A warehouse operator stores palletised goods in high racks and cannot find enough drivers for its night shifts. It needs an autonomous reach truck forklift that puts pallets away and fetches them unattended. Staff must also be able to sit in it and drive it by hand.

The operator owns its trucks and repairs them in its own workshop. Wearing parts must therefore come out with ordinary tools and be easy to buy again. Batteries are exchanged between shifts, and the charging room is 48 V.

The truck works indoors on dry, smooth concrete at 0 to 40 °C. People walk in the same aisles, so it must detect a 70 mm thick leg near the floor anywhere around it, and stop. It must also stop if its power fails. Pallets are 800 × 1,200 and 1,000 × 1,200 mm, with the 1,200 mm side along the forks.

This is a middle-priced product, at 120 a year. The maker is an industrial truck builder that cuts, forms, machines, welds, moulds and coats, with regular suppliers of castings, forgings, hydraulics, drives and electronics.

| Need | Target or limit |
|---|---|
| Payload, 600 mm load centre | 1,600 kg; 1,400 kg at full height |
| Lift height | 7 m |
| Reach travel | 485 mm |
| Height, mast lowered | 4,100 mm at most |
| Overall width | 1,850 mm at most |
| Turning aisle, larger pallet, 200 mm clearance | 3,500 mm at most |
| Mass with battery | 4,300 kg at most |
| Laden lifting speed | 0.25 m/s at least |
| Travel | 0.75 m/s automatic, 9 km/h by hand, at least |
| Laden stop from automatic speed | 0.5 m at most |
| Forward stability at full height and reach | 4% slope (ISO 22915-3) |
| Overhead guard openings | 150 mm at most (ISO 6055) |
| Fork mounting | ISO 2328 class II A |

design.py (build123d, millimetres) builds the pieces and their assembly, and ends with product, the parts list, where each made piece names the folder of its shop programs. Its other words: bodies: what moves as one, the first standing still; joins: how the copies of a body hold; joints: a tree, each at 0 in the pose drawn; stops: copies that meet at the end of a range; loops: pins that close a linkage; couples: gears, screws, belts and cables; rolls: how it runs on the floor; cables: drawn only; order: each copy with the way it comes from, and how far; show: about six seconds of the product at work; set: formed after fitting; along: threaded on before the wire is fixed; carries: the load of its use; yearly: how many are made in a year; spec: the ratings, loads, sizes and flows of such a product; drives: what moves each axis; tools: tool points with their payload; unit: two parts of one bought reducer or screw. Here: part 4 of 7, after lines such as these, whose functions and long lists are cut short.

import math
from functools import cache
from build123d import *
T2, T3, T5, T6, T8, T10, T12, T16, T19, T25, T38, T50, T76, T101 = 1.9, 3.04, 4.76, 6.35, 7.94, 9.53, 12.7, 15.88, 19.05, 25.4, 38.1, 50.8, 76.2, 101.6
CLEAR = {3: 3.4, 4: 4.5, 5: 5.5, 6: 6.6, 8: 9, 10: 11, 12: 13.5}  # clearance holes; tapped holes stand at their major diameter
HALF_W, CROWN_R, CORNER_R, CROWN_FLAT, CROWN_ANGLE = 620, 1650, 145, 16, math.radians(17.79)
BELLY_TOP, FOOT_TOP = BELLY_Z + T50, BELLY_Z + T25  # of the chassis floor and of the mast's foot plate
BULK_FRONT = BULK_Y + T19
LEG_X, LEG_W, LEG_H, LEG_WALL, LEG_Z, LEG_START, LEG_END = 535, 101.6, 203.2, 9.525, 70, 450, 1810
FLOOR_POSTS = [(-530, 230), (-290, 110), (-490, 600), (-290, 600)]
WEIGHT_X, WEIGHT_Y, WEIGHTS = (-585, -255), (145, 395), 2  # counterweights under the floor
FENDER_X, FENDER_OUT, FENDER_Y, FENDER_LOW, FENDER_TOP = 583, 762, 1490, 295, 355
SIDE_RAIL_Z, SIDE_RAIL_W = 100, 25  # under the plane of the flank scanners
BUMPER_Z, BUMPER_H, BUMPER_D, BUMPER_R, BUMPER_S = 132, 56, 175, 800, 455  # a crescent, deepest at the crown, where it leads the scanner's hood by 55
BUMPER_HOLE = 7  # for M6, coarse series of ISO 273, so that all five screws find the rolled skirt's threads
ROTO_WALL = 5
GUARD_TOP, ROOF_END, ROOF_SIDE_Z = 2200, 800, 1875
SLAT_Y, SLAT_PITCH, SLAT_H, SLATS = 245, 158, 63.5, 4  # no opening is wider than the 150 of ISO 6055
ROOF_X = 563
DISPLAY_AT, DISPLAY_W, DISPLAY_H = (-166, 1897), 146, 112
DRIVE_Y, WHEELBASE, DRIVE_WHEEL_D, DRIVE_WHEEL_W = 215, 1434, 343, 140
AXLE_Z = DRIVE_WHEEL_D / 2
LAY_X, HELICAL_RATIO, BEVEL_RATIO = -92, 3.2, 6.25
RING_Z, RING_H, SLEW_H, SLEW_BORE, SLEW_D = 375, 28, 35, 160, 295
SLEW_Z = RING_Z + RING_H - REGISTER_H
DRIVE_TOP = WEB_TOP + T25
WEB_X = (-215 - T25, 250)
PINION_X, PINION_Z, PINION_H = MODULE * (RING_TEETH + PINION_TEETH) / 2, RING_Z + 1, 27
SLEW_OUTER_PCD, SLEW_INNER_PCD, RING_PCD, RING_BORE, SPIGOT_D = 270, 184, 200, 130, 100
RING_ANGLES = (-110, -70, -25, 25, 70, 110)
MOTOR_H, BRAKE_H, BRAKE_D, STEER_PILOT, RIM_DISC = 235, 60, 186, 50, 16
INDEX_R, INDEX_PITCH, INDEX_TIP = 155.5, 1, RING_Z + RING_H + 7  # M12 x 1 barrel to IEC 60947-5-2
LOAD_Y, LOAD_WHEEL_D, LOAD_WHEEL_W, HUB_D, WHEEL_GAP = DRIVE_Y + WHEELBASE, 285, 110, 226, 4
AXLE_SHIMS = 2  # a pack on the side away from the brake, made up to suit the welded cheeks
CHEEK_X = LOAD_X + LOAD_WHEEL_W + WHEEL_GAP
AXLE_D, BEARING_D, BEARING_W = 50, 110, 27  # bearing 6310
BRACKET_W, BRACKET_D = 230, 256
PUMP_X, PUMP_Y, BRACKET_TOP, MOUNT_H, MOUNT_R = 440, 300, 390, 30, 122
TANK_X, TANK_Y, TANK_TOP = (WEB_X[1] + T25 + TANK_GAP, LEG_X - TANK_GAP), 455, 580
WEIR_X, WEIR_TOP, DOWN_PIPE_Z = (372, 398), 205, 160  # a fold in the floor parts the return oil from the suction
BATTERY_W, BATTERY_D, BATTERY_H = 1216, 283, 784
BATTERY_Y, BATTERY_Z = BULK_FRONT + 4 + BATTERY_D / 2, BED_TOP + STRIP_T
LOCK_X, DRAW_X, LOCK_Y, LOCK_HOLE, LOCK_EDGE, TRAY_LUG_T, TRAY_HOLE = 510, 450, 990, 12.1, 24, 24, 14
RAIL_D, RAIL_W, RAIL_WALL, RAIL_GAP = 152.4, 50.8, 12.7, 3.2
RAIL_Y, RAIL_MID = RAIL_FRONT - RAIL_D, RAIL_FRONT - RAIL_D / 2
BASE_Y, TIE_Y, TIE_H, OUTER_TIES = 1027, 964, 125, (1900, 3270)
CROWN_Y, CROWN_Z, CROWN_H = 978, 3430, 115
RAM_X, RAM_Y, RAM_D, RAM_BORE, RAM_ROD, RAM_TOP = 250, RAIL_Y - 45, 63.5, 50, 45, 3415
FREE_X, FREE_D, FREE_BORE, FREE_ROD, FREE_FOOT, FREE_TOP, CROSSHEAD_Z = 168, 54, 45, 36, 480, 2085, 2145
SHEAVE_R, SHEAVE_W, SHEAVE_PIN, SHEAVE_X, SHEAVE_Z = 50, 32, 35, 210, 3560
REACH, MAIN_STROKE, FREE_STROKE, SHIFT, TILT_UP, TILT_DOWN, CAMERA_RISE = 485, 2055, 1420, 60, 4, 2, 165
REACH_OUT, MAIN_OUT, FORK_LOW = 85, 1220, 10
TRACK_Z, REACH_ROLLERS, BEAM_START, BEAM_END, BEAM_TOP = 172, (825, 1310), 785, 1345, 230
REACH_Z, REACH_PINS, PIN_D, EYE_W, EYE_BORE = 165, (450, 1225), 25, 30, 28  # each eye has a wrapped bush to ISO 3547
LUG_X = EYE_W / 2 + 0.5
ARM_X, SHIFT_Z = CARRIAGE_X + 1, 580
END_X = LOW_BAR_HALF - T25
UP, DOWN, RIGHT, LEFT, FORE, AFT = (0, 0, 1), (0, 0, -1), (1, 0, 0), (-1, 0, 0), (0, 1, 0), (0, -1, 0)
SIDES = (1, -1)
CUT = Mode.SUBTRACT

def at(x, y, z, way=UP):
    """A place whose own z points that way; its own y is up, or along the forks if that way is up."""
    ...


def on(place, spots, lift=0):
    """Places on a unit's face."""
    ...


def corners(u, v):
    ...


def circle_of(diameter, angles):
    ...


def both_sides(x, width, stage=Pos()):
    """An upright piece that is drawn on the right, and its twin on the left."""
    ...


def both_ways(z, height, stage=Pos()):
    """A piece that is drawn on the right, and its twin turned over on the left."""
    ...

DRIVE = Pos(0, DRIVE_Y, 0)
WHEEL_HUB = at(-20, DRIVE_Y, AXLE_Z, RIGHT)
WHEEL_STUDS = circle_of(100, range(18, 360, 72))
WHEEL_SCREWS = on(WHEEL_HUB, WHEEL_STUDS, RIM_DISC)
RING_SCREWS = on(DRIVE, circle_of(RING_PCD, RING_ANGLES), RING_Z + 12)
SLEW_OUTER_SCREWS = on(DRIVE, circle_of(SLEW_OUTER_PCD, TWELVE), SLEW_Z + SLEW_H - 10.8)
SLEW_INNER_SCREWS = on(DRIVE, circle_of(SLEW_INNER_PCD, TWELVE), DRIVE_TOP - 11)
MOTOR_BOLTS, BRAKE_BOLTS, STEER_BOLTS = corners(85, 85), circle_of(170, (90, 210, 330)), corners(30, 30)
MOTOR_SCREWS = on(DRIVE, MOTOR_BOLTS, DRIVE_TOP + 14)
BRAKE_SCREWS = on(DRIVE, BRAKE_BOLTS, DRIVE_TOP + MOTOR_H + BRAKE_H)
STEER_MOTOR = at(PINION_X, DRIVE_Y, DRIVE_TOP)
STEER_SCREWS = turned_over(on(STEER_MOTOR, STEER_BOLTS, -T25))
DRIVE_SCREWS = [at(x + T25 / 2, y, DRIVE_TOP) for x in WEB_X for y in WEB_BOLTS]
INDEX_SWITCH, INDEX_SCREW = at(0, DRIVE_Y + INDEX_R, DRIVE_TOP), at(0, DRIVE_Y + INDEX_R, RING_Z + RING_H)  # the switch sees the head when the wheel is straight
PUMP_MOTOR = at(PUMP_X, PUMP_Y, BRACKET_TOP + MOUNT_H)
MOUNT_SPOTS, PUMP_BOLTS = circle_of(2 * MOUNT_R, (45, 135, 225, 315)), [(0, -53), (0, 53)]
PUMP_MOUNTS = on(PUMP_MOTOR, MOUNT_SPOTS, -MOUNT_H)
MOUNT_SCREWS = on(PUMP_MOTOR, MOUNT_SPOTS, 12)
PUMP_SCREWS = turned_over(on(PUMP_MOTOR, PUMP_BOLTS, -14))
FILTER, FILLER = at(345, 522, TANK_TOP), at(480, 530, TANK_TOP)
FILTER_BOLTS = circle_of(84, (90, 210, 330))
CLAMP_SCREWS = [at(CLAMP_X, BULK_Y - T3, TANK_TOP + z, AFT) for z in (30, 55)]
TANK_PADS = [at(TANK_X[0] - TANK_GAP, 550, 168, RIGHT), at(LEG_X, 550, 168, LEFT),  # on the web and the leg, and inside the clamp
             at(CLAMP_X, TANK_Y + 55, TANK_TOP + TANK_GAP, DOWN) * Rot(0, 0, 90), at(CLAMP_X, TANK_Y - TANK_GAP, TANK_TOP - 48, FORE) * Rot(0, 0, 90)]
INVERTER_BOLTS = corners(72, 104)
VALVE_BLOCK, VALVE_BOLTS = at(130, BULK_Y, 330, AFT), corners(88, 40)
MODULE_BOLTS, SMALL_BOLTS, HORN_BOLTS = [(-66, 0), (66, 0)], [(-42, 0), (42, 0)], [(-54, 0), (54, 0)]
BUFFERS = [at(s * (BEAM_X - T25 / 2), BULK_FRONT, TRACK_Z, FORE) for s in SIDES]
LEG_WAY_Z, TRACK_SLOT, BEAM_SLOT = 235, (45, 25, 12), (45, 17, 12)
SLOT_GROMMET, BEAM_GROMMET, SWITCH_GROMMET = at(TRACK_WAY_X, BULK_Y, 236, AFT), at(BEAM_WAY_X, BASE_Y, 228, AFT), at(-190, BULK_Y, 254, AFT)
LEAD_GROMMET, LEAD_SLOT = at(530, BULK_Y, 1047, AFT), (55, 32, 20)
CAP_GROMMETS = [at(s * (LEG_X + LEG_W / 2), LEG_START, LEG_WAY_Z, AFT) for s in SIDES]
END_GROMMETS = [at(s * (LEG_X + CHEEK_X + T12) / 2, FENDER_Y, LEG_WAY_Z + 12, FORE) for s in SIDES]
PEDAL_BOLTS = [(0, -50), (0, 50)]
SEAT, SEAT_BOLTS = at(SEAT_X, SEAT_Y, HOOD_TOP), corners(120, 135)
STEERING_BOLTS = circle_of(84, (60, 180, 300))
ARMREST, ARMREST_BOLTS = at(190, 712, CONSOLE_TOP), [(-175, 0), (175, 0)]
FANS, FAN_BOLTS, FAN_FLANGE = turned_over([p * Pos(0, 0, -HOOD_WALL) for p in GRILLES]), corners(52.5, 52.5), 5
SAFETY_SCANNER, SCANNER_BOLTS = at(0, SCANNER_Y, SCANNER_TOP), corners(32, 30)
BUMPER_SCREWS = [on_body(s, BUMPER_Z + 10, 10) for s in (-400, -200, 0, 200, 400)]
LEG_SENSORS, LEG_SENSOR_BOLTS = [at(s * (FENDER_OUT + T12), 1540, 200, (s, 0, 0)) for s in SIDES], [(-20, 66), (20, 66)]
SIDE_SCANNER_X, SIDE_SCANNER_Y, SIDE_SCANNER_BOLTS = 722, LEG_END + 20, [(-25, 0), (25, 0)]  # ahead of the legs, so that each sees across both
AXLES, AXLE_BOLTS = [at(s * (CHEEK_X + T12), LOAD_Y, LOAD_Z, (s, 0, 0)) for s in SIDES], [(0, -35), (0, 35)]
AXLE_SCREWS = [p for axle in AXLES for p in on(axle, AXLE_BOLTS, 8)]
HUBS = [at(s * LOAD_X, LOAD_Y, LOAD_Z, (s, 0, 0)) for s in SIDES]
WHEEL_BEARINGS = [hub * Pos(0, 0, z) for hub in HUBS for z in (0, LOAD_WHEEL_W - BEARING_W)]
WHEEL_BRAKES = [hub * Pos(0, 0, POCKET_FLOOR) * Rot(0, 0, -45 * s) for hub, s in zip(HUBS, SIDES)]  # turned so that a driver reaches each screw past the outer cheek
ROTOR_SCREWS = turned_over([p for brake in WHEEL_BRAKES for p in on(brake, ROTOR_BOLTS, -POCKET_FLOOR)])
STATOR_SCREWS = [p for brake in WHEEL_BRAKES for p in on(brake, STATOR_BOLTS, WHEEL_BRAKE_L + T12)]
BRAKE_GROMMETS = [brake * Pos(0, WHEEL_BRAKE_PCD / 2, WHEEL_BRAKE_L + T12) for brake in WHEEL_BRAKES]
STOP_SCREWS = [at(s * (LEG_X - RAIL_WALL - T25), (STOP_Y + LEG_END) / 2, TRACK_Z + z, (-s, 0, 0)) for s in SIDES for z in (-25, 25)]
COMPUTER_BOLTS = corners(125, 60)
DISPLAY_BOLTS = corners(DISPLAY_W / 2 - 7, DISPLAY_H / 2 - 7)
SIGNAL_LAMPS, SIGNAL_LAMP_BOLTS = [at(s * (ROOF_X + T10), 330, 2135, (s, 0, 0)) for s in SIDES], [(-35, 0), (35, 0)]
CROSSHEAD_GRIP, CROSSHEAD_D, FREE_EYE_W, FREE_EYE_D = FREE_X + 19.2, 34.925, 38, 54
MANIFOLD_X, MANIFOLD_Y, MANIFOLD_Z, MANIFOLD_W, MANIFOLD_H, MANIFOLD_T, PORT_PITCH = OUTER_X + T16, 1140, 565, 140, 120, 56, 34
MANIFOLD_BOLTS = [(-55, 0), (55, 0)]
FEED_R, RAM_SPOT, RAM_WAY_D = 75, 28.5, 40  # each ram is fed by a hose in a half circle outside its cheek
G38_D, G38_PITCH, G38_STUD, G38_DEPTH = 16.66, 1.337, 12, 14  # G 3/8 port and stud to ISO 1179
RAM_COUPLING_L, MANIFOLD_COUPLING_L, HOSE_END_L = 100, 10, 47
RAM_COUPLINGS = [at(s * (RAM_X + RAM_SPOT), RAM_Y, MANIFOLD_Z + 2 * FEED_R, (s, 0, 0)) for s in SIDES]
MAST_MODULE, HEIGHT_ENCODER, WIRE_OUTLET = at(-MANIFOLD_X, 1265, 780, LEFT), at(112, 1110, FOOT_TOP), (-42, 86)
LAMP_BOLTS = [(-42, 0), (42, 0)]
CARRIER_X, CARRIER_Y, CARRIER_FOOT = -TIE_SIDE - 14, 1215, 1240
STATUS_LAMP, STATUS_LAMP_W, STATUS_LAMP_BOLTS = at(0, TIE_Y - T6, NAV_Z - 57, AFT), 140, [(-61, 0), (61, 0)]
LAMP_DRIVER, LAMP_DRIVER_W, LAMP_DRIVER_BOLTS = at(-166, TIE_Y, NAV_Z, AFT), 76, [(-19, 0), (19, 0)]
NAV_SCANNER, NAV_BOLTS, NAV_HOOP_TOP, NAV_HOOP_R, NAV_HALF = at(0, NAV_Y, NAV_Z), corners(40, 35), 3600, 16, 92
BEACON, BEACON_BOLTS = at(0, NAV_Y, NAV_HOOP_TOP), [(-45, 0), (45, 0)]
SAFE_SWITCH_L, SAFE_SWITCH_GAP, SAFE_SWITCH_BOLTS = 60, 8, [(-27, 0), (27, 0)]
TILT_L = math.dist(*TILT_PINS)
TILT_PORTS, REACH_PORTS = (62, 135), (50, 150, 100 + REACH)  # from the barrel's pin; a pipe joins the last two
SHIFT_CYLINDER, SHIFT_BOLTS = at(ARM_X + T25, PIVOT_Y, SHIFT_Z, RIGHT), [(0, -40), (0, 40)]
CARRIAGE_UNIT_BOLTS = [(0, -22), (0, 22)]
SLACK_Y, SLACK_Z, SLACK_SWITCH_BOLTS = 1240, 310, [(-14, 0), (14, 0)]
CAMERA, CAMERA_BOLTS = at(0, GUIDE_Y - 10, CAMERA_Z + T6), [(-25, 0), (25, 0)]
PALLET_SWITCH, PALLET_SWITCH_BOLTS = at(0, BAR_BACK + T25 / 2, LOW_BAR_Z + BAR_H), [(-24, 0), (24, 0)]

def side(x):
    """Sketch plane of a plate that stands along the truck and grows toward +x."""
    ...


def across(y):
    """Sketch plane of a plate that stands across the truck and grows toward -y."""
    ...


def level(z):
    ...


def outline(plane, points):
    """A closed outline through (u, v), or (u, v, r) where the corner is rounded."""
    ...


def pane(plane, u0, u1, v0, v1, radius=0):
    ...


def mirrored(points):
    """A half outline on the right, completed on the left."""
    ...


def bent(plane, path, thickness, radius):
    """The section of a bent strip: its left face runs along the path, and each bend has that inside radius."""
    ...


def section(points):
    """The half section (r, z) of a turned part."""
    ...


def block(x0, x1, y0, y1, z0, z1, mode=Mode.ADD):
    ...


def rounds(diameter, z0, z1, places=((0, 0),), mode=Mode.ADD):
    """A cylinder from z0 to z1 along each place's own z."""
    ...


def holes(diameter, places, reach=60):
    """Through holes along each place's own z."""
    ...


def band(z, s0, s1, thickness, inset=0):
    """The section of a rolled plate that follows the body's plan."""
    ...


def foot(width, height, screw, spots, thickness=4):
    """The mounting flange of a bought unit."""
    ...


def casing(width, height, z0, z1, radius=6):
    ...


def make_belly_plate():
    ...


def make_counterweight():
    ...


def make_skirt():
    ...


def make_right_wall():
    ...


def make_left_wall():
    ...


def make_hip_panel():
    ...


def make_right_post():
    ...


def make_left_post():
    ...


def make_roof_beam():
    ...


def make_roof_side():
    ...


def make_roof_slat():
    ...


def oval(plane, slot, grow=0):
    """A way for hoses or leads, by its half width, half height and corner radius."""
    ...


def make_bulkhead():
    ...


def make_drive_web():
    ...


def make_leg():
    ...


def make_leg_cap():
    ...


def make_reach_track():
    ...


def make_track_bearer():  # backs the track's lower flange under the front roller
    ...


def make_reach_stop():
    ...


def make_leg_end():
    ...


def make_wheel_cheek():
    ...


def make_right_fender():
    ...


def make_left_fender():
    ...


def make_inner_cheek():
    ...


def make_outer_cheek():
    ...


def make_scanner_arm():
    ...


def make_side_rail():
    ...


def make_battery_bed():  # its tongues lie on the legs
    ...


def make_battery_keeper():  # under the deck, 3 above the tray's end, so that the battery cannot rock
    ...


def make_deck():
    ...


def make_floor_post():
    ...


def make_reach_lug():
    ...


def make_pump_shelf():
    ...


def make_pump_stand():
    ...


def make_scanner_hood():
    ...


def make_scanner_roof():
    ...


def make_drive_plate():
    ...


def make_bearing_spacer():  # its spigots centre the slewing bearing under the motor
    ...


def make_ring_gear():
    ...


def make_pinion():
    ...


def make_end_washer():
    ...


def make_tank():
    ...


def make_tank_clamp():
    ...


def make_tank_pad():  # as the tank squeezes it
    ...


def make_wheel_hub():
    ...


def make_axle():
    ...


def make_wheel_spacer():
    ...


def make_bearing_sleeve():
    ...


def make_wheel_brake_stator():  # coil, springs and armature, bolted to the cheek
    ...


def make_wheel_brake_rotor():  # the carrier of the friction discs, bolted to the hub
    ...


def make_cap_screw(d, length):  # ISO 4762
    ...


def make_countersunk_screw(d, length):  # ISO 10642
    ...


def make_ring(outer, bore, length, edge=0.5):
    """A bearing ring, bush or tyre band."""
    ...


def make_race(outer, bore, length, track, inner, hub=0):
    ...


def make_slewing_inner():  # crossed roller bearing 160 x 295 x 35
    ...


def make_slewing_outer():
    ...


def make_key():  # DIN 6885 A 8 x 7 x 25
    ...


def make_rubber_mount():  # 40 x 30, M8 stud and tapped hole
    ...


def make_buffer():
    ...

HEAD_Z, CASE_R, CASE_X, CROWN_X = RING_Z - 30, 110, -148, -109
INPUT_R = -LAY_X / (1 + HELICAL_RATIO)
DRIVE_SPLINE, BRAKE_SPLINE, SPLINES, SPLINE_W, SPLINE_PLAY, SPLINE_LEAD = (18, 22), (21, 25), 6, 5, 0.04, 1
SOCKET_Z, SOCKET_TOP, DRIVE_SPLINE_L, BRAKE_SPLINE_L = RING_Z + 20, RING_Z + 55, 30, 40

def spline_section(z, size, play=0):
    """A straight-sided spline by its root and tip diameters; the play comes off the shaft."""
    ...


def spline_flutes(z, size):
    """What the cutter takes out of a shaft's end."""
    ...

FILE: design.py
@cache
def make_gearbox_housing():
    axle, lay = [at(0, 0, AXLE_Z, RIGHT)], [(LAY_X, 0)]
    with BuildPart() as case:
        rounds(290, HEAD_Z, RING_Z)
        rounds(154, HEAD_Z, RING_Z, lay)
        rounds(RING_BORE - 0.06, RING_Z, RING_Z + 20)
        extrude(outline(side(CASE_X + 8), mirrored([(60, HEAD_Z), (CASE_R - 8, AXLE_Z + 30)])), -72.5 - CASE_X - 8)
        rounds(2 * CASE_R, CASE_X, -72.5, axle)
        rounds(150, CASE_X - 8, CASE_X, axle)
        rounds(110, -72.5, -39, axle)
        rounds(24, CASE_X - 5, CASE_X + 8, [at(0, 0, AXLE_Z + 125, RIGHT)])  # oil filler
        rounds(146, HEAD_Z + 4, RING_Z - 4, lay, CUT)
        rounds(2 * INPUT_R + 4, HEAD_Z + 4, RING_Z - 4, mode=CUT)
        rounds(36.06, RING_Z - 4, RING_Z + 20, mode=CUT)
        rounds(24.06, AXLE_Z + 105, HEAD_Z + 4, lay, CUT)
        rounds(2 * CASE_R - 10, CROWN_X - 20.1, -75.5, axle, CUT)
        rounds(60.06, CASE_X, -36, axle, CUT)
        rounds(10, RING_Z - 24, RING_Z, circle_of(RING_PCD, RING_ANGLES), CUT)
    return case.part


@cache
def make_gearbox_input():
    mouth = DRIVE_SPLINE[1] / 2 + SPLINE_LEAD
    with BuildPart() as pinion:
        revolve(section([(0, HEAD_Z + 4.1), (INPUT_R, HEAD_Z + 4.1), (INPUT_R, RING_Z - 4.1), (18, RING_Z - 4.1), (18, SOCKET_TOP), (mouth, SOCKET_TOP), (0, SOCKET_TOP - mouth)]))
        extrude(spline_section(SOCKET_Z, DRIVE_SPLINE), SOCKET_TOP - SOCKET_Z, mode=CUT)
    return pinion.part


@cache
def make_gearbox_lay_shaft():
    r = -LAY_X - INPUT_R - 0.05
    with BuildPart() as shaft:
        revolve(section([(0, AXLE_Z + 68), (16, AXLE_Z + 68), (16, AXLE_Z + 98), (12, AXLE_Z + 98), (12, HEAD_Z + 4.1), (r, HEAD_Z + 4.1), (r, RING_Z - 4.1), (0, RING_Z - 4.1)]))
    return shaft.part


@cache
def make_gearbox_output():
    with BuildPart() as shaft:
        x = [v + 20 for v in (CASE_X + 0.1, CROWN_X - 20, CROWN_X, -35.9)]
        revolve(section([(0, x[0]), (30, x[0]), (30, x[1]), (100, x[1]), (100, x[2]), (30, x[2]), (30, x[3]), (66, x[3]), (66, 0), (32.5, 0), (32.5, 11), (31.5, 12), (0, 12)]))
        rounds(12, -15.9, 0, WHEEL_STUDS, CUT)
    return shaft.part


@cache
def make_drive_rim():
    low, high = 20 - DRIVE_WHEEL_W / 2, 20 + DRIVE_WHEEL_W / 2
    with BuildPart() as rim:
        revolve(section([(32.53, 0), (118, 0, 10), (122, low), (135, low), (135, high), (124, high), (118, RIM_DISC, 15), (32.53, RIM_DISC)]))
        holes(CLEAR[12], WHEEL_STUDS, 20)
    return rim.part


def slotted_shield(diameter, z0, z1, slots):
    """An aluminium end shield with cooling slots."""
    rounds(diameter, z0, z1)
    with PolarLocations(diameter / 2, slots):
        with Locations((0, 0, (z0 + z1) / 2)):
            Box(14, 10, z1 - z0 - 24, mode=CUT)


@cache
def make_traction_stator():
    with BuildPart() as motor:
        casing(210, 210, 0, 14, 25)
        holes(CLEAR[10], MOTOR_BOLTS)
        rounds(SPIGOT_D - 0.06, -8, 0)
        rounds(180, 14, MOTOR_H - 65)
        rounds(7, 14, MOTOR_H - 65, circle_of(186, (20, 110, 200, 290)))  # tie rods
        rounds(110.2, 24.9, MOTOR_H - 65, mode=CUT)
        rounds(35.06, -8, 25, mode=CUT)
    return motor.part


@cache
def make_traction_shield():
    with BuildPart() as shield:
        slotted_shield(194, 0, 65, 24)
        block(-45, 45, 85, 112, 8, 45)  # terminal board
        rounds(30.06, 0, 65, mode=CUT)
        rounds(8, 45, 65, BRAKE_BOLTS, CUT)
    return shield.part


@cache
def make_traction_rotor():
    shoulder, top, end = SOCKET_TOP - DRIVE_TOP, MOTOR_H - 65.1, MOTOR_H + BRAKE_SPLINE_L
    low, drive_r, brake_r = shoulder - DRIVE_SPLINE_L, DRIVE_SPLINE[1] / 2, BRAKE_SPLINE[1] / 2
    with BuildPart() as rotor:
        revolve(section([(0, low), (drive_r - SPLINE_LEAD, low), (drive_r, low + SPLINE_LEAD), (drive_r, shoulder), (17.5, shoulder), (17.5, 25), (54.5, 25), (54.5, top), (15, top),
                         (15, MOTOR_H), (brake_r, MOTOR_H), (brake_r, end - SPLINE_LEAD), (brake_r - SPLINE_LEAD, end), (0, end)]))
        extrude(spline_flutes(low, DRIVE_SPLINE), DRIVE_SPLINE_L, mode=CUT)
        extrude(spline_flutes(MOTOR_H, BRAKE_SPLINE), BRAKE_SPLINE_L, mode=CUT)
    return rotor.part


@cache
def make_brake_body():
    r = BRAKE_D / 2
    with BuildPart() as brake:
        revolve(section([(77, 0), (r, 0), (r, BRAKE_H - 2), (r - 2, BRAKE_H), (30, BRAKE_H), (30, BRAKE_H + 14), (0, BRAKE_H + 14), (0, 42), (22, 42), (22, 11.2), (77, 11.2)]))
        holes(8.4, BRAKE_BOLTS, BRAKE_H)
    return brake.part


@cache
def make_brake_disc():
    mouth = BRAKE_SPLINE[1] / 2 + SPLINE_LEAD
    with BuildPart() as disc:
        revolve(section([(0, 0.2 + mouth), (mouth, 0.2), (76, 0.2), (76, 11), (20, 11), (20, 30), (0, 30)]))
        extrude(spline_section(0, BRAKE_SPLINE), BRAKE_SPLINE_L, mode=CUT)
    return disc.part


@cache
def make_steering_motor():
    with BuildPart() as motor:
        rounds(STEER_PILOT - 0.06, -12, 0)
        rounds(100, 0, 85)
        rounds(104, 130, 215)
        slotted_shield(110, 85, 130, 10)
        slotted_shield(110, 215, 265, 10)
        rounds(32.06, -12, 40, mode=CUT)
        rounds(44.2, 19.9, 40, mode=CUT)
        rounds(8, 0, 18, STEER_BOLTS, CUT)
    return motor.part


@cache
def make_steering_output():
    low = PINION_Z - DRIVE_TOP
    with BuildPart() as shaft:
        revolve(section([(4, low + 0.5), (12, low + 0.5), (12.49, low + 1), (12.49, low + PINION_H), (16, low + PINION_H), (16, 20), (22, 20), (22, 39.9), (0, 39.9), (0, low + 22), (4, low + 22)]))
        with Locations((0, 0, low + PINION_H / 2 + 0.3)):
            add(make_key(), mode=CUT)
    return shaft.part


@cache
def make_index_switch():
    with BuildPart() as switch:
        rounds(12, INDEX_TIP - DRIVE_TOP, 12)
        with BuildSketch():
            RegularPolygon(8.5, 6, major_radius=False)
        extrude(amount=4)
    return switch.part


# ================================================================ hydraulics, bought
@cache
def make_pump_motor():
    with BuildPart() as motor:
        casing(206, 206, 0, 12, 18)
        holes(CLEAR[8], MOUNT_SPOTS)
        slotted_shield(200, 12, 80, 20)
        rounds(186, 80, 250)
        rounds(7, 80, 250, circle_of(192, (20, 110, 200, 290)))
        slotted_shield(200, 250, 325, 24)
        block(-45, 45, 88, 116, 262, 300)  # terminal board
        rounds(82.6, 0, 8, mode=CUT)
        rounds(20.1, 0, 35, mode=CUT)
        rounds(10, 0, 22, PUMP_BOLTS, CUT)
    return motor.part


@cache
def make_gear_pump():  # SAE A two-bolt flange
    with BuildPart() as pump:
        extrude(outline(level(-14), [(-58, 0, 45), (0, -76, 14), (58, 0, 45), (0, 76, 14)]), 14)
        holes(CLEAR[10], PUMP_BOLTS)
        rounds(82.55, 0, 6)
        rounds(20, 6, 32)
        casing(100, 84, -130, -14, 18)
        rounds(40, -140, -130)  # suction port
        rounds(30, 40, 58, [at(0, 0, -95, LEFT)])  # pressure port
    return pump.part


@cache
def make_return_filter():  # its down pipe ends in a diffuser under the lowest oil level
    end = DOWN_PIPE_Z - TANK_TOP
    with BuildPart() as head:
        revolve(section([(0, -150), (13, -150), (13, end + 3), (0, end + 3), (0, end), (16, end), (16, -155), (24.5, -150), (24.5, 0), (50, 0), (50, 6), (34, 6), (34, 48), (37, 48), (37, 56), (20, 66), (0, 68)]))
        holes(CLEAR[5], FILTER_BOLTS, 8)
        holes(14, [at(0, 0, end + z, way) for z in (12, 30) for way in (RIGHT, FORE)])
        rounds(24, 30, 48, [at(0, 0, 28, LEFT)])
    return head.part


@cache
def make_filler_cap():
    with BuildPart() as cap:
        revolve(section([(0, -14), (18.5, -14), (20.8, -7), (20.8, -ROTO_WALL - 0.3), (20, -ROTO_WALL - 0.3), (20, 0), (24, 0), (24, 30), (30, 30), (30, 48, 5), (0, 48)]))
    return cap.part


@cache
def make_grommet(hole, plate):
    r, back = hole / 2, -plate - 0.2
    with BuildPart() as bush:
        revolve(section([(r - 2, back - 3), (r - 0.5, back - 3), (r + 0.7, back), (r, back), (r, 0), (r + 3, 0), (r + 3, 2), (r - 1, 2), (r - 2, 1)]))
    return bush.part


@cache
def make_slot_grommet(slot, plate):
    back = -plate - 0.2
    with BuildPart() as bush:
        extrude(oval(level(0), slot, 4), 2)
        extrude(oval(level(back), slot), -back)
        extrude(oval(level(back - 2), slot, 0.7), 2)
        extrude(oval(level(-30), slot, -2.5), 40, mode=CUT)
    return bush.part


@cache
def make_tank_outlet():
    with BuildPart() as stub:
        revolve(section([(12, -14), (14.5, -14), (16.8, -7), (16.8, -ROTO_WALL - 0.3), (16, -ROTO_WALL - 0.3), (16, 0), (23, 0), (23, 5), (14, 5), (14, 16), (12, 16)]))
    return stub.part


@cache
def make_valve_block():  # four proportional sections, relief and lowering valves
    with BuildPart() as valves:
        foot(200, 104, 8, VALVE_BOLTS, 10)
        casing(150, 96, 10, 80, 3)
        rounds(32, 48, 90, [at(x, 0, 42, FORE) for x in (-54, -18, 18, 54)])
    return valves.part


@cache
def make_manifold():  # four ports below, two on top and the ram's in its outer face
    with BuildPart() as valve:
        casing(MANIFOLD_W, MANIFOLD_H, 0, MANIFOLD_T, 3)
        holes(CLEAR[8], MANIFOLD_BOLTS)
        rounds(G38_D, MANIFOLD_T - G38_DEPTH, MANIFOLD_T, mode=CUT)  # its other ports and its passages are left off
    return valve.part


@cache
def make_coupling(body):  # 12L to ISO 8434-1, in one with the nut and ferrule of its hose
    with BuildPart() as fitting:
        revolve(section([(4.5, -G38_STUD), (G38_D / 2, -G38_STUD), (G38_D / 2, 0), (9, 0), (9, body + 4), (10.5, body + 4), (10.5, body + HOSE_END_L), (4.5, body + HOSE_END_L)]))
        for start, length in ((0, body), (body + 4, 15)):
            with BuildSketch(level(start)):
                RegularPolygon(11, 6, major_radius=False)
                Circle(4.5, mode=CUT)
            extrude(amount=length)
    return fitting.part


@cache
def make_carriage_unit():
    with BuildPart() as unit:
        casing(58, 66, 0, 80, 4)
        rounds(6, 0, 16, CARRIAGE_UNIT_BOLTS, CUT)
    return unit.part


def barrel(outer, bore, rod, z0, z1, room):
    """A cylinder tube from z0 to z1 with the piston's room in it and the rod's way through the gland."""
    r = outer / 2
    revolve(section([(0, z0), (r - 1, z0), (r, z0 + 1), (r, z1 - 1.5), (r - 1.5, z1), (rod / 2 + 0.04, z1), (rod / 2 + 0.04, room[1]), (bore / 2, room[1]), (bore / 2, room[0]), (0, room[0])]))


def piston(bore, rod, z0, length, end):
    revolve(section([(0, z0), (bore / 2 - 0.04, z0), (bore / 2 - 0.04, z0 + length), (rod / 2, z0 + length), (rod / 2, end), (0, end)]))


def eye(z, way, bore=EYE_BORE, width=EYE_W, outer=50):
    rounds(outer, -width / 2, width / 2, [at(0, 0, z, RIGHT)])
    block(-width / 2, width / 2, -0.36 * outer, 0.36 * outer, z, z + way * (outer / 2 + 5))
    holes(bore, [at(0, 0, z, RIGHT)], width)


def ports(radius, heights, way=FORE):
    rounds(20, radius - 5, radius + 10, [at(0, 0, z, way) for z in heights])


RAM_ROOM = (RAM_TOP - 120 - MAIN_STROKE - FOOT_TOP, RAM_TOP - 70 - FOOT_TOP)
FREE_ROOM = (FREE_TOP - 120 - FREE_STROKE - FREE_FOOT, FREE_TOP - 70 - FREE_FOOT)
REACH_L = REACH_PINS[1] - REACH_OUT - REACH_PINS[0]  # between its pins when it is drawn in
SHIFT_ROOM = (-270, -270 + 2 * SHIFT + 30)


@cache
def make_ram_barrel():
    port = at(0, 0, RAM_COUPLINGS[0].position.Z - FOOT_TOP, RIGHT)
    with BuildPart() as tube:
        barrel(RAM_D, RAM_BORE, RAM_ROD, 0, RAM_TOP - FOOT_TOP, RAM_ROOM)
        rounds(12, 0, 28, mode=CUT)
        rounds(26, RAM_SPOT, RAM_D, [port], CUT)  # spot face
        rounds(G38_D, RAM_SPOT - G38_DEPTH, RAM_D, [port], CUT)
        rounds(9, 0, RAM_D, [port], CUT)
        rounds(12, port.position.Z - 10, RAM_ROOM[0], mode=CUT)  # the oil's way up to the ram
    return tube.part


@cache
def make_ram_rod():
    end = CROWN_Z - FOOT_TOP
    with BuildPart() as rod:
        piston(RAM_BORE, RAM_ROD, RAM_ROOM[0], 50, end)
        rounds(12, end - 28, end, mode=CUT)
    return rod.part


@cache
def make_free_barrel():
    with BuildPart() as tube:
        barrel(FREE_D, FREE_BORE, FREE_ROD, 0, FREE_TOP - FREE_FOOT, FREE_ROOM)
        rounds(12, 0, 28, mode=CUT)
    return tube.part


@cache
def make_free_rod():
    end = CROSSHEAD_Z - FREE_FOOT
    with BuildPart() as rod:
        piston(FREE_BORE, FREE_ROD, FREE_ROOM[0], 50, end - 28)
        eye(end, -1, SHEAVE_PIN, FREE_EYE_W, FREE_EYE_D)
        rounds(8, end, end + FREE_EYE_D, mode=CUT)
    return rod.part


@cache
def make_reach_barrel():
    with BuildPart() as tube:
        barrel(60, 50, 30, 34, REACH_L - 45, (56, 96 + REACH))
        block(-15, 15, -18, 18, 25, 35)
        eye(0, 1)
        ports(30, REACH_PORTS[:1])
        ports(33, REACH_PORTS[1:], LEFT)
        rounds(10, *REACH_PORTS[1:], [(-36, 0)])  # pipe to the rod side
    return tube.part


@cache
def make_reach_rod():
    with BuildPart() as rod:
        piston(50, 30, 56, 40, REACH_L - 28)
        eye(REACH_L, -1)
    return rod.part


@cache
def make_tilt_barrel():  # with its eye and its two ports
    with BuildPart() as tube:
        barrel(76, 63, 35, 48, TILT_L - 58, (66, 128))
        block(-15, 15, -18, 18, 25, 49)
        eye(0, 1)
        ports(38, TILT_PORTS, LEFT)
    return tube.part


@cache
def make_tilt_rod():
    with BuildPart() as rod:
        piston(63, 35, 77, 30, TILT_L - 44)
        block(-15, 15, -15, 15, TILT_L - 45, TILT_L - 25)
        eye(TILT_L, -1)
    return rod.part


@cache
def make_shift_barrel():
    with BuildPart() as tube:
        barrel(49.8, 40, 25, -2 * (ARM_X + T25), 25, SHIFT_ROOM)
        extrude(pane(Plane.XY, -30, 30, -52, 52, 15), 10)
        holes(25.08, [(0, 0)], 30)
        holes(CLEAR[8], SHIFT_BOLTS, 12)
    return tube.part


@cache
def make_shift_rod():
    end = END_X - ARM_X - T25
    with BuildPart() as rod:
        piston(40, 25, SHIFT_ROOM[0] + SHIFT, 30, end)
        rounds(12, end - 28, end, mode=CUT)
    return rod.part


# ================================================================ electrics, bought
@cache
def make_battery_tray():
    w, d = BATTERY_W / 2, BATTERY_D / 2
    with BuildPart() as tray:
        block(-w, w, -d, d, 0, BATTERY_H)
        block(8 - w, w - 8, 8 - d, d - 8, 10, BATTERY_H, CUT)
        block(20 - w, w - 20, -d, d, BATTERY_H - 50, BATTERY_H, CUT)
        holes(30, [at(0, y, BATTERY_H - 28, RIGHT) for y in (-100, 100)], BATTERY_W)  # lifting eyes
        for s in SIDES:
            block(s * (DRAW_X - LOCK_EDGE), s * (LOCK_X + LOCK_EDGE), d, LOCK_Y + LOCK_EDGE - BATTERY_Y, 0, TRAY_LUG_T)
            holes(TRAY_HOLE, [(s * x, LOCK_Y - BATTERY_Y) for x in (DRAW_X, LOCK_X)])
    return tray.part


@cache
def make_battery_cells():  # 24 cells with their caps and links
    w, d, top = BATTERY_W / 2 - 8, BATTERY_D / 2 - 8, BATTERY_H - 70
    columns, rows = [w * (k - 3.5) / 4 for k in range(8)], [d * (k - 1) * 2 / 3 for k in range(3)]
    with BuildPart() as cells:
        block(-w, w, -d, d, 10, top - 15)
        with Locations(*[(x, y, top - 10) for x in columns for y in rows]):
            Box(w / 4 - 3, 2 * d / 3 - 3, 20)
        rounds(34, top, top + 16, [(x, y) for x in columns for y in rows])
        with Locations(*[(x + w / 8, y, top + 7) for x in columns[:-1] for y in rows]):
            Box(80, 24, 14)
    return cells.part


@cache
def make_inverter():
    with BuildPart() as unit:
        foot(165, 228, 6, INVERTER_BOLTS, 8)
        casing(156, 184, 8, 62, 10)
        rounds(16, 62, 76, [(x, 60) for x in (-50, 50)] + [(x, -10) for x in (-32, 0, 32)])  # B+, B-, U, V, W
        block(-30, 30, -80, -55, 62, 76)  # signal socket
    return unit.part


@cache
def make_module(width, height, depth, screw=6):
    """A cased controller between two mounting ears, with a row of sockets."""
    with BuildPart() as unit:
        foot(150, height, screw, MODULE_BOLTS)
        casing(width, height, 4, depth)
        block(-42, 42, -height / 2 + 8, -height / 2 + 26, depth, depth + 10)
    return unit.part


@cache
def make_contactor():
    with BuildPart() as unit:
        foot(100, 56, 6, SMALL_BOLTS)
        rounds(56, 4, 62)
        rounds(12, 62, 76, [(-14, 0), (14, 0)])
    return unit.part


@cache
def make_fuse_holder():
    with BuildPart() as unit:
        foot(100, 36, 6, SMALL_BOLTS)
        casing(64, 34, 4, 30, 3)
        rounds(12, 30, 44, [(-20, 0), (20, 0)])
        block(-8, 8, -11, 11, 30, 40)  # the control fuse
    return unit.part


@cache
def make_battery_plug():
    with BuildPart() as unit:
        foot(100, 60, 6, SMALL_BOLTS)
        casing(66, 120, 4, 36)
    return unit.part


@cache
def make_horn():
    with BuildPart() as unit:
        foot(124, 26, 6, HORN_BOLTS)
        revolve(section([(0, 4), (25, 4), (25, 26), (45, 30), (45, 38), (32, 42), (14, 38), (0, 44)]))
    return unit.part


@cache
def make_fan():
    with BuildPart() as fan:
        for z in (0, 38 - FAN_FLANGE):
            casing(120, 120, z, z + FAN_FLANGE)
        rounds(119.6, 0, 38)
        holes(115.6, [(0, 0)])
        holes(4.3, FAN_BOLTS)
        rounds(54, 0, 37)
        with PolarLocations(42, 4):
            Box(33, 4.6, 4.5, align=(Align.CENTER, Align.CENTER, Align.MIN))
        with Locations((0, 0, 21)):
            with PolarLocations(37, 5):
                Box(32, 38, 1.5, rotation=(40, 0, 0))
    return fan.part


@cache
def make_antenna():
    with BuildPart() as dome:
        revolve(section([(0, -16), (6, -16), (6, 0), (27, 0), (25, 24, 12), (0, 26)]))
    return dome.part


@cache
def make_pallet_switch():  # looks down through the fork plate's window at the pallet's edge
    with BuildPart() as unit:
        foot(62, 22, 5, PALLET_SWITCH_BOLTS)
        casing(32, 22, 4, 40, 3)
    return unit.part


@cache
def make_slack_switch():  # the taut chain holds its sprung roller back; lever and roller are drawn in one with it
    roller = [(SLACK_Y - RAM_Y - SHEAVE_R - 16, 0)]
    with BuildPart() as switch:
        casing(50, 30, 0, 16, 3)
        holes(CLEAR[5], SLACK_SWITCH_BOLTS)
        rounds(10, 10, 16, SLACK_SWITCH_BOLTS, CUT)
        block(25, roller[0][0], -5, 5, 11, 15)
        rounds(16, -9, 15, roller)
    return switch.part


@cache
def make_safe_switch():  # senses steel up to 15 in front of its end
    with BuildPart() as switch:
        foot(68, 30, 5, SAFE_SWITCH_BOLTS)
        casing(40, SAFE_SWITCH_L, 0, 40, 4)
    return switch.part


@cache
def make_computer():  # fanless
    with BuildPart() as unit:
        foot(268, 160, 4, COMPUTER_BOLTS)
        casing(230, 160, 4, 78)
        with Locations(*[(x, 0, 78) for x in range(-100, 101, 20)]):
            Box(10, 170, 24, mode=CUT)
    return unit.part


@cache
def make_display():
    with BuildPart() as unit:
        casing(DISPLAY_W, DISPLAY_H, 0, 14, 5)
        casing(DISPLAY_W - 24, DISPLAY_H - 24, 14, 14.6, 1)
        rounds(20, -14, 0)
        rounds(4, 0, 10, DISPLAY_BOLTS, CUT)
    return unit.part


@cache
def make_upright_unit(width, height, depth, screw, spots):
    """A sensor or switch box with a mounting ear above and below."""
    with BuildPart() as unit:
        foot(40, 2 * spots + 18, screw, [(0, -spots), (0, spots)])
        casing(width, height, 0, depth, 8)
        chamfer(unit.faces().sort_by(Axis.Z)[-1].edges(), 3)
    return unit.part


@cache
def make_height_encoder():
    with BuildPart() as unit:
        foot(150, 40, 6, MODULE_BOLTS)
        extrude(pane(side(-52), -50, 50, 0, 105, 20), 62)
        rounds(58, 10, 50, [at(0, 0, 55, RIGHT)])
        block(WIRE_OUTLET[0] - 8, WIRE_OUTLET[0] + 8, 40, WIRE_OUTLET[1] + 6, 4, 28)  # the wire leaves over a pulley
    return unit.part


@cache
def make_stop_head():
    with BuildPart() as head:
        revolve(section([(0, 0), (14.7, 0), (14.7, 8), (20, 10), (20, 20, 6), (0, 24)]))
    return head.part


@cache
def make_push_buttons():  # start, reset, and the key for manual or automatic work
    with BuildPart() as panel:
        casing(44, 50, 0, 1.5, 3)
        rounds(18, 1.5, 9, corners(11, 13))
    return panel.part


@cache
def make_safety_scanner():  # hangs head down under its hood
    with BuildPart() as unit:
        casing(102, 104, -105, 0, 14)
        revolve(section([(0, -105), (48, -105), (48, -158), (58, -161), (58, -166), (44, -192), (0, -192)]))  # the cone is the window: it scans 180 above the floor
        rounds(5, -12, 0, SCANNER_BOLTS, CUT)
    return unit.part


@cache
def make_side_scanner():  # hangs head down, and scans 180 above the floor
    with BuildPart() as unit:
        casing(72, 76, -95, 0, 10)
        revolve(section([(0, -95), (28, -95), (22, -125), (33, -127), (33, -150, 6), (0, -153)]))
        rounds(5, -10, 0, SIDE_SCANNER_BOLTS, CUT)
    return unit.part


@cache
def make_leg_sensor():  # a scanner that hangs head down outside the side rail, and sweeps the whole flank 136 above the floor
    with BuildPart() as unit:
        extrude(pane(Plane.XY, -30, 30, 0, 75, 5), 4)
        holes(CLEAR[6], LEG_SENSOR_BOLTS, 4)
        casing(72, 112, 0, 50, 8)
        chamfer(unit.faces().sort_by(Axis.Z)[-1].edges(), 3)
        head = Plane(at(0, -56, 26, AFT))
        revolve(head * section([(0, 0), (19, 0), (15, 16), (24, 17), (24, 30, 4), (0, 31)]), Axis(head.origin, head.z_dir))
    return unit.part


@cache
def make_bumper():
    low, top, centre = BUMPER_Z - BUMPER_H / 2, BUMPER_Z + BUMPER_H / 2, Pos(0, BUMPER_R - BUMPER_D, 0)
    with BuildPart() as edge:
        extrude(band(low, -BUMPER_S, BUMPER_S, 2 * BUMPER_D, -2 * BUMPER_D), BUMPER_H)
        rounds(2 * BUMPER_R, low, top, [centre], Mode.INTERSECT)
        fillet(edge.edges().filter_by(Axis.Z).sort_by(Axis.Y)[:2], 60)
        fillet([e for e in edge.edges().filter_by(Plane.XY) if e.geom_type == GeomType.LINE or e.radius < CROWN_R - 1], 8)
        rounds(BUMPER_HOLE, -15, 0, BUMPER_SCREWS, CUT)
        rounds(13, 0, BUMPER_D, BUMPER_SCREWS, CUT)
        rounds(11, top, top + 4, on(centre, circle_of(2 * BUMPER_R - 150, (-117, -99, -81, -63))))  # heads of the screws that hold its skin
    return edge.part


@cache
def make_nav_base():
    with BuildPart() as unit:
        casing(116, 120, 0, 118, 14)
        chamfer(unit.faces().sort_by(Axis.Z)[-1].edges(), 6)
        rounds(6, 0, 14, NAV_BOLTS, CUT)
    return unit.part


@cache
def make_nav_head():
    with BuildPart() as head:
        revolve(section([(0, 118), (50, 118), (50, 135), (44, 140), (55, 205), (55, 222, 8), (0, 222)]))
    return head.part


@cache
def make_beacon():
    with BuildPart() as lamp:
        revolve(section([(0, 0), (76, 0), (76, 14), (73, 16), (73, 108, 14), (0, 112)]))
        rounds(6, 0, 14, BEACON_BOLTS, CUT)
    return lamp.part


@cache
def make_signal_lamp():
    with BuildPart() as lamp:
        revolve(section([(0, 0), (62, 0), (62, 30), (60, 32), (60, 95, 45), (0, 100)]))
        rounds(5, 0, 12, SIGNAL_LAMP_BOLTS, CUT)
    return lamp.part


@cache
def make_work_lamp():
    with BuildPart() as lamp:
        foot(102, 36, 6, LAMP_BOLTS)
        casing(30, 26, 4, 30)
        extrude(outline(across(30), [(-30, 26, 8), (30, 26, 8), (30, 104, 8), (-30, 104, 28)]), 75)
    return lamp.part


@cache
def make_status_lamp():
    with BuildPart() as lamp:
        casing(STATUS_LAMP_W, 30, 0, 16, 10)
        fillet(lamp.faces().sort_by(Axis.Z)[-1].edges(), 4)
        holes(CLEAR[4], STATUS_LAMP_BOLTS)
        rounds(8, 6, 16, STATUS_LAMP_BOLTS, CUT)
    return lamp.part


@cache
def make_lamp_driver():
    with BuildPart() as unit:
        casing(LAMP_DRIVER_W, 54, 0, 22, 2)
        with Locations(*[(x, 0, 22) for x in (-19, 0, 19)]):
            Box(9, 60, 16, mode=CUT)  # between its fins
        holes(CLEAR[4], LAMP_DRIVER_BOLTS)
        rounds(8, 4, 22, LAMP_DRIVER_BOLTS, CUT)
    return unit.part


@cache
def make_cable_carrier():
    length = OUTER_TIES[1] + 60 - CARRIER_FOOT
    with BuildPart() as chain:
        block(-28, 0, -24, 24, 0, length)
        block(-24, -4, -19, 19, 0, length, CUT)
        with Locations(*[(-28, 0, z) for z in range(35, length, 50)]):
            Box(20, 50, 24, mode=CUT)
        holes(CLEAR[6], [at(0, 0, z + 25 - CARRIER_FOOT, LEFT) for z in OUTER_TIES], 5)
        rounds(14, 4, 30, [at(0, 0, z + 25 - CARRIER_FOOT, LEFT) for z in OUTER_TIES], CUT)
    return chain.part


@cache
def make_pallet_camera():
    with BuildPart() as unit:
        casing(84, 36, 0, 90, 5)
        rounds(26, 18, 22, [at(x, 0, 60, FORE) for x in (-20, 20)])
        rounds(6, 0, 14, CAMERA_BOLTS, CUT)
    return unit.part


# ================================================================ seat and controls, bought
@cache
def make_seat_base():
    folds = [(205, 0), (205, 14), (188, 26), (198, 40), (178, 54), (190, 68), (170, 82), (182, 96), (166, 110)]
    with BuildPart() as base:
        loft([pane(level(z), -half, half, -half - 5, half + 5, 40) for half, z in folds], ruled=True)
        extrude(pane(level(110), -182, 175, -215, 215, 30), 35)
        block(-150, 170, -180, 180, 145, 195)
        extrude(bent(side(-168), [(-210, 130), (-236, 130), (-236, 270)], 5, 8), 18)  # weight lever
        extrude(pane(across(-228), -176, -140, 255, 282, 8), 14)
        rounds(8, 0, 20, SEAT_BOLTS, CUT)
    return base.part


@cache
def make_seat_cushion():
    with BuildPart() as cushion:
        extrude(outline(across(225), [(-168, 195, 28), (235, 195, 28), (235, 290, 28), (60, 285, 300), (-168, 310, 45)]), 450)
        fillet(cushion.faces().sort_by(Axis.Y)[0].edges() + cushion.faces().sort_by(Axis.Y)[-1].edges(), 24)
        rounds(6, -135, 200, [at(0, s * 225, z, RIGHT) for s in SIDES for z in (226, 254)])  # piped seams
    return cushion.part


@cache
def make_seat_back():
    with BuildPart() as back:
        extrude(outline(across(210), [(235, 200, 5), (310, 200, 26), (345, 650, 26), (280, 650, 26), (205, 440, 200), (200, 330, 40), (235, 300)]), 420)
        with BuildSketch(level(310)):
            with Locations((-125, 0)):
                Circle(370)
        extrude(amount=400, mode=CUT)  # hollow between the bolsters
    return back.part


@cache
def make_steering_sensor():
    with BuildPart() as base:
        revolve(section([(0, 0), (52, 0), (52, 5), (32, 5), (28, 24), (8.03, 24), (8.03, 14), (12.1, 14), (12.1, 7.9), (0, 7.9)]))
        holes(CLEAR[5], STEERING_BOLTS, 8)
    return base.part


@cache
def make_steering_wheel():
    with BuildPart() as wheel:
        revolve(section([(0, 8), (12, 8), (12, 13.9), (8, 13.9), (8, 26), (26, 26), (26, 46, 6), (0, 48)]))
        with Locations((0, 0, 42)):
            Torus(82, 10)
        rounds(14, 20, 80, [at(0, 0, 39, (math.cos(math.radians(a)), math.sin(math.radians(a)), 0)) for a in (0, 120, 240)])
        rounds(12, 39, 62, [(62, 0)])
        with Locations((62, 0, 74)):
            Sphere(19)  # spinner knob
    return wheel.part


@cache
def make_armrest():
    with BuildPart() as rest:
        foot(370, 110, 5, ARMREST_BOLTS, 5)
        extrude(outline(across(55), [(-160, 5), (160, 5), (160, 34, 12), (-50, 34, 20), (-80, 18, 20), (-160, 18, 8)]), 110)
        with Locations(*[(-120, y, 30) for y in (-39, -13, 13, 39)]):
            Box(12, 16, 26)  # fingertip levers: lift, reach, tilt, side shift
    return rest.part


@cache
def make_pedal():
    with BuildPart() as pedal:
        foot(60, 120, 6, PEDAL_BOLTS)
        extrude(outline(across(38), [(-25, 4), (75, 4), (75, 14, 4), (-62, 112, 6), (-70, 98, 5), (-25, 50)]), 76)
    return pedal.part


def rails(x, z):
    return [Pos(s * x, RAIL_MID, z) * Rot(0, 0, 90 * s) for s in SIDES]


if __name__ == "__main__":
    assembly = Compound(children=[
        # chassis weldment
        Pos() * make_belly_plate(),  # Belly plate-1
        *[place * make_counterweight() for place in [Pos(0, 0, BELLY_TOP + T101 * k) for k in range(WEIGHTS)]],  # Counterweight
        Pos() * make_skirt(),  # Skirt-1
        Pos() * make_right_wall(),  # Right wall-1
        Pos() * make_left_wall(),  # Left wall-1
        Pos() * make_hip_panel(),  # Hip panel-1
        Pos() * make_right_post(),  # Right post-1
        Pos() * make_left_post(),  # Left post-1
        Pos() * make_roof_beam(),  # Roof beam-1
        *[place * make_roof_side() for place in both_sides(ROOF_X, T10)],  # Roof side
        *[place * make_roof_slat() for place in [Pos(0, SLAT_Y + SLAT_PITCH * k, GUARD_TOP) for k in range(SLATS)]],  # Roof slat
        Pos() * make_bulkhead(),  # Bulkhead-1
        *[place * make_drive_web() for place in [Pos(x - WEB_X[1], 0, 0) for x in WEB_X]],  # Drive web
        *[place * make_leg() for place in both_sides(LEG_X, LEG_W)],  # Leg
        *[place * make_leg_cap() for place in [Pos(s * (LEG_X + LEG_W / 2), LEG_START, 0) for s in SIDES]],  # Leg cap
        *[place * make_leg_end() for place in both_sides(LEG_X, CHEEK_X + T12 - LEG_X)],  # Leg end
        *[place * make_wheel_cheek() for place in both_sides(CHEEK_X, T12) + both_sides(LEG_X, T12, Pos(LEG_X - CHEEK_X, 0, 0))],  # Wheel cheek
        *[place * make_reach_track() for place in [Pos(s * LEG_X, BULK_FRONT, TRACK_Z) * Rot(-90, 0, 90 * s) for s in SIDES]],  # Reach track
        *[place * make_track_bearer() for place in both_sides(LEG_X - RAIL_W, RAIL_W)],  # Track bearer

        *[place * make_reach_stop() for place in both_sides(LEG_X - RAIL_WALL - T25, T25)],  # Reach stop
        Pos() * make_right_fender(),  # Right fender-1
        Pos() * make_left_fender(),  # Left fender-1
        *[place * make_inner_cheek() for place in both_sides(FENDER_X, T12)],  # Inner cheek
        *[place * make_outer_cheek() for place in both_sides(FENDER_OUT, T12)],  # Outer cheek
        *[place * make_scanner_arm() for place in both_ways(FENDER_LOW - T6, T6)],  # Scanner arm
        *[place * make_side_rail() for place in both_ways(SIDE_RAIL_Z, T25)],  # Side rail
        Pos() * make_battery_bed(),  # Battery bed-1
        *[place * make_battery_keeper() for place in [Pos(s * (BATTERY_W - T25) / 2, 0, 0) for s in SIDES]],  # Battery keeper
        Pos() * make_deck(),  # Deck-1
        *[place * make_floor_post() for place in [Pos(x, y, BELLY_TOP) for x, y in FLOOR_POSTS]],  # Floor post
        *[place * make_reach_lug() for place in [Pos(x, REACH_PINS[0], BELLY_TOP) for x in (LUG_X, -LUG_X - T16)]],  # Reach lug
        Pos() * make_pump_shelf(),  # Pump shelf-1
        *[place * make_pump_stand() for place in [Pos(PUMP_X, PUMP_Y + s * (BRACKET_D - T8) / 2, 0) for s in SIDES]],  # Pump stand
        Pos() * make_scanner_hood(),  # Scanner hood-1
        Pos() * make_scanner_roof(),  # Scanner roof-1
        *[place * make_cap_screw(8, 35) for place in STOP_SCREWS],  # Stop screw
        *[place * make_buffer() for place in BUFFERS],  # Buffer
        *[place * make_grommet(20, T6) for place in CAP_GROMMETS],  # Cap grommet
        *[place * make_grommet(20, T25) for place in END_GROMMETS],  # End grommet
        SLOT_GROMMET * make_slot_grommet(TRACK_SLOT, T19),  # Slot grommet-1
        SWITCH_GROMMET * make_grommet(20, T19),  # Switch grommet-1
        LEAD_GROMMET * make_slot_grommet(LEAD_SLOT, T19),  # Lead grommet-1
        # load wheels
        *[place * make_wheel_hub() for place in HUBS],  # Wheel hub
        *[place * make_ring(LOAD_WHEEL_D, HUB_D - 0.09, LOAD_WHEEL_W, 2) for place in HUBS],  # Load tyre
        *[place * make_race(BEARING_D, AXLE_D, BEARING_W, 78, False) for place in WHEEL_BEARINGS],  # Wheel bearing outer
        *[place * make_race(BEARING_D, AXLE_D, BEARING_W, 78, True) for place in WHEEL_BEARINGS],  # Wheel bearing inner
        *[place * make_axle() for place in AXLES],  # Axle
        *[place * make_wheel_spacer() for place in [hub * Pos(0, 0, z) for hub in HUBS for z in (0.1 - WHEEL_GAP, LOAD_WHEEL_W)]],  # Wheel spacer
        *[place * make_ring(62, AXLE_D + 0.1, AXLE_SHIMS, 0.1) for place in [hub * Pos(0, 0, 0.1 - WHEEL_GAP - AXLE_SHIMS) for hub in HUBS]],  # Axle shims
        *[place * make_bearing_sleeve() for place in [hub * Pos(0, 0, BEARING_W) for hub in HUBS]],  # Bearing sleeve
        *[place * make_cap_screw(8, 20) for place in AXLE_SCREWS],  # Axle screw
        *[place * make_wheel_brake_stator() for place in WHEEL_BRAKES],  # Wheel brake stator
        *[place * make_wheel_brake_rotor() for place in WHEEL_BRAKES],  # Wheel brake rotor
        *[place * make_countersunk_screw(8, 80) for place in ROTOR_SCREWS],  # Brake rotor screw
        *[place * make_cap_screw(10, 25) for place in STATOR_SCREWS],  # Brake stator screw
        *[place * make_grommet(20, T12) for place in BRAKE_GROMMETS],  # Brake grommet
        # drive unit
        Pos() * make_drive_plate(),  # Drive plate-1
        DRIVE * Pos(0, 0, SLEW_Z + SLEW_H) * make_bearing_spacer(),  # Bearing spacer-1
        DRIVE * Pos(0, 0, SLEW_Z) * make_slewing_inner(),  # Slewing inner ring-1
        DRIVE * Pos(0, 0, SLEW_Z) * make_slewing_outer(),  # Slewing outer ring-1
        DRIVE * Pos(0, 0, RING_Z) * make_ring_gear(),  # Ring gear-1
        DRIVE * make_gearbox_housing(),  # Gearbox housing-1
        DRIVE * make_gearbox_input(),  # Gearbox input-1
        DRIVE * Pos(LAY_X, 0, 0) * make_gearbox_lay_shaft(),  # Gearbox lay shaft-1
        WHEEL_HUB * make_gearbox_output(),  # Gearbox output-1
        WHEEL_HUB * make_drive_rim(),  # Drive rim-1
        at(-DRIVE_WHEEL_W / 2, DRIVE_Y, AXLE_Z, RIGHT) * make_ring(DRIVE_WHEEL_D, 270, DRIVE_WHEEL_W, 3),  # Drive tyre-1
        DRIVE * Pos(0, 0, DRIVE_TOP) * make_traction_stator(),  # Traction stator-1
        DRIVE * Pos(0, 0, DRIVE_TOP + MOTOR_H - 65) * make_traction_shield(),  # Traction shield-1
        DRIVE * Pos(0, 0, DRIVE_TOP) * make_traction_rotor(),  # Traction rotor-1
        DRIVE * Pos(0, 0, DRIVE_TOP + MOTOR_H) * make_brake_body(),  # Brake body-1
        DRIVE * Pos(0, 0, DRIVE_TOP + MOTOR_H) * make_brake_disc(),  # Brake disc-1
        STEER_MOTOR * make_steering_motor(),  # Steering motor-1
        STEER_MOTOR * make_steering_output(),  # Steering output-1
        Pos(PINION_X, DRIVE_Y, PINION_Z) * make_pinion(),  # Pinion-1
        Pos(PINION_X, DRIVE_Y, PINION_Z + PINION_H / 2 + 0.3) * make_key(),  # Key-1
        Pos(PINION_X, DRIVE_Y, PINION_Z - T5) * make_end_washer(),  # End washer-1
        *[place * make_cap_screw(8, 20) for place in [at(PINION_X, DRIVE_Y, PINION_Z - T5, DOWN)]],  # Pinion screw
        INDEX_SWITCH * make_index_switch(),  # Index switch-1
        INDEX_SCREW * make_cap_screw(5, 10),  # Index screw-1
        *[place * make_cap_screw(12, 30) for place in WHEEL_SCREWS],  # Wheel screw
        *[place * make_cap_screw(10, 30) for place in RING_SCREWS],  # Ring screw
        *[place * make_cap_screw(10, 45) for place in SLEW_OUTER_SCREWS],  # Outer ring screw
        *[place * make_cap_screw(10, 45) for place in SLEW_INNER_SCREWS],  # Inner ring screw
        *[place * make_cap_screw(10, 35) for place in MOTOR_SCREWS],  # Motor screw
        *[place * make_cap_screw(8, 75) for place in BRAKE_SCREWS],  # Brake screw
        *[place * make_cap_screw(8, 40) for place in STEER_SCREWS],  # Steering motor screw
        *[place * make_cap_screw(12, 50) for place in DRIVE_SCREWS],  # Drive plate screw
        # hydraulic unit
        PUMP_MOTOR * make_pump_motor(),  # Pump motor-1
        PUMP_MOTOR * make_gear_pump(),  # Gear pump-1
        *[place * make_rubber_mount() for place in PUMP_MOUNTS],  # Rubber mount
        *[place * make_cap_screw(8, 20) for place in MOUNT_SCREWS],  # Mount screw
        *[place * make_cap_screw(10, 30) for place in PUMP_SCREWS],  # Pump screw
        Pos() * make_tank(),  # Tank-1
        Pos() * make_tank_clamp(),  # Tank clamp-1
        *[place * make_cap_screw(6, 16) for place in CLAMP_SCREWS],  # Clamp screw
        *[place * make_tank_pad() for place in TANK_PADS],  # Tank pad
        FILTER * make_return_filter(),  # Return filter-1
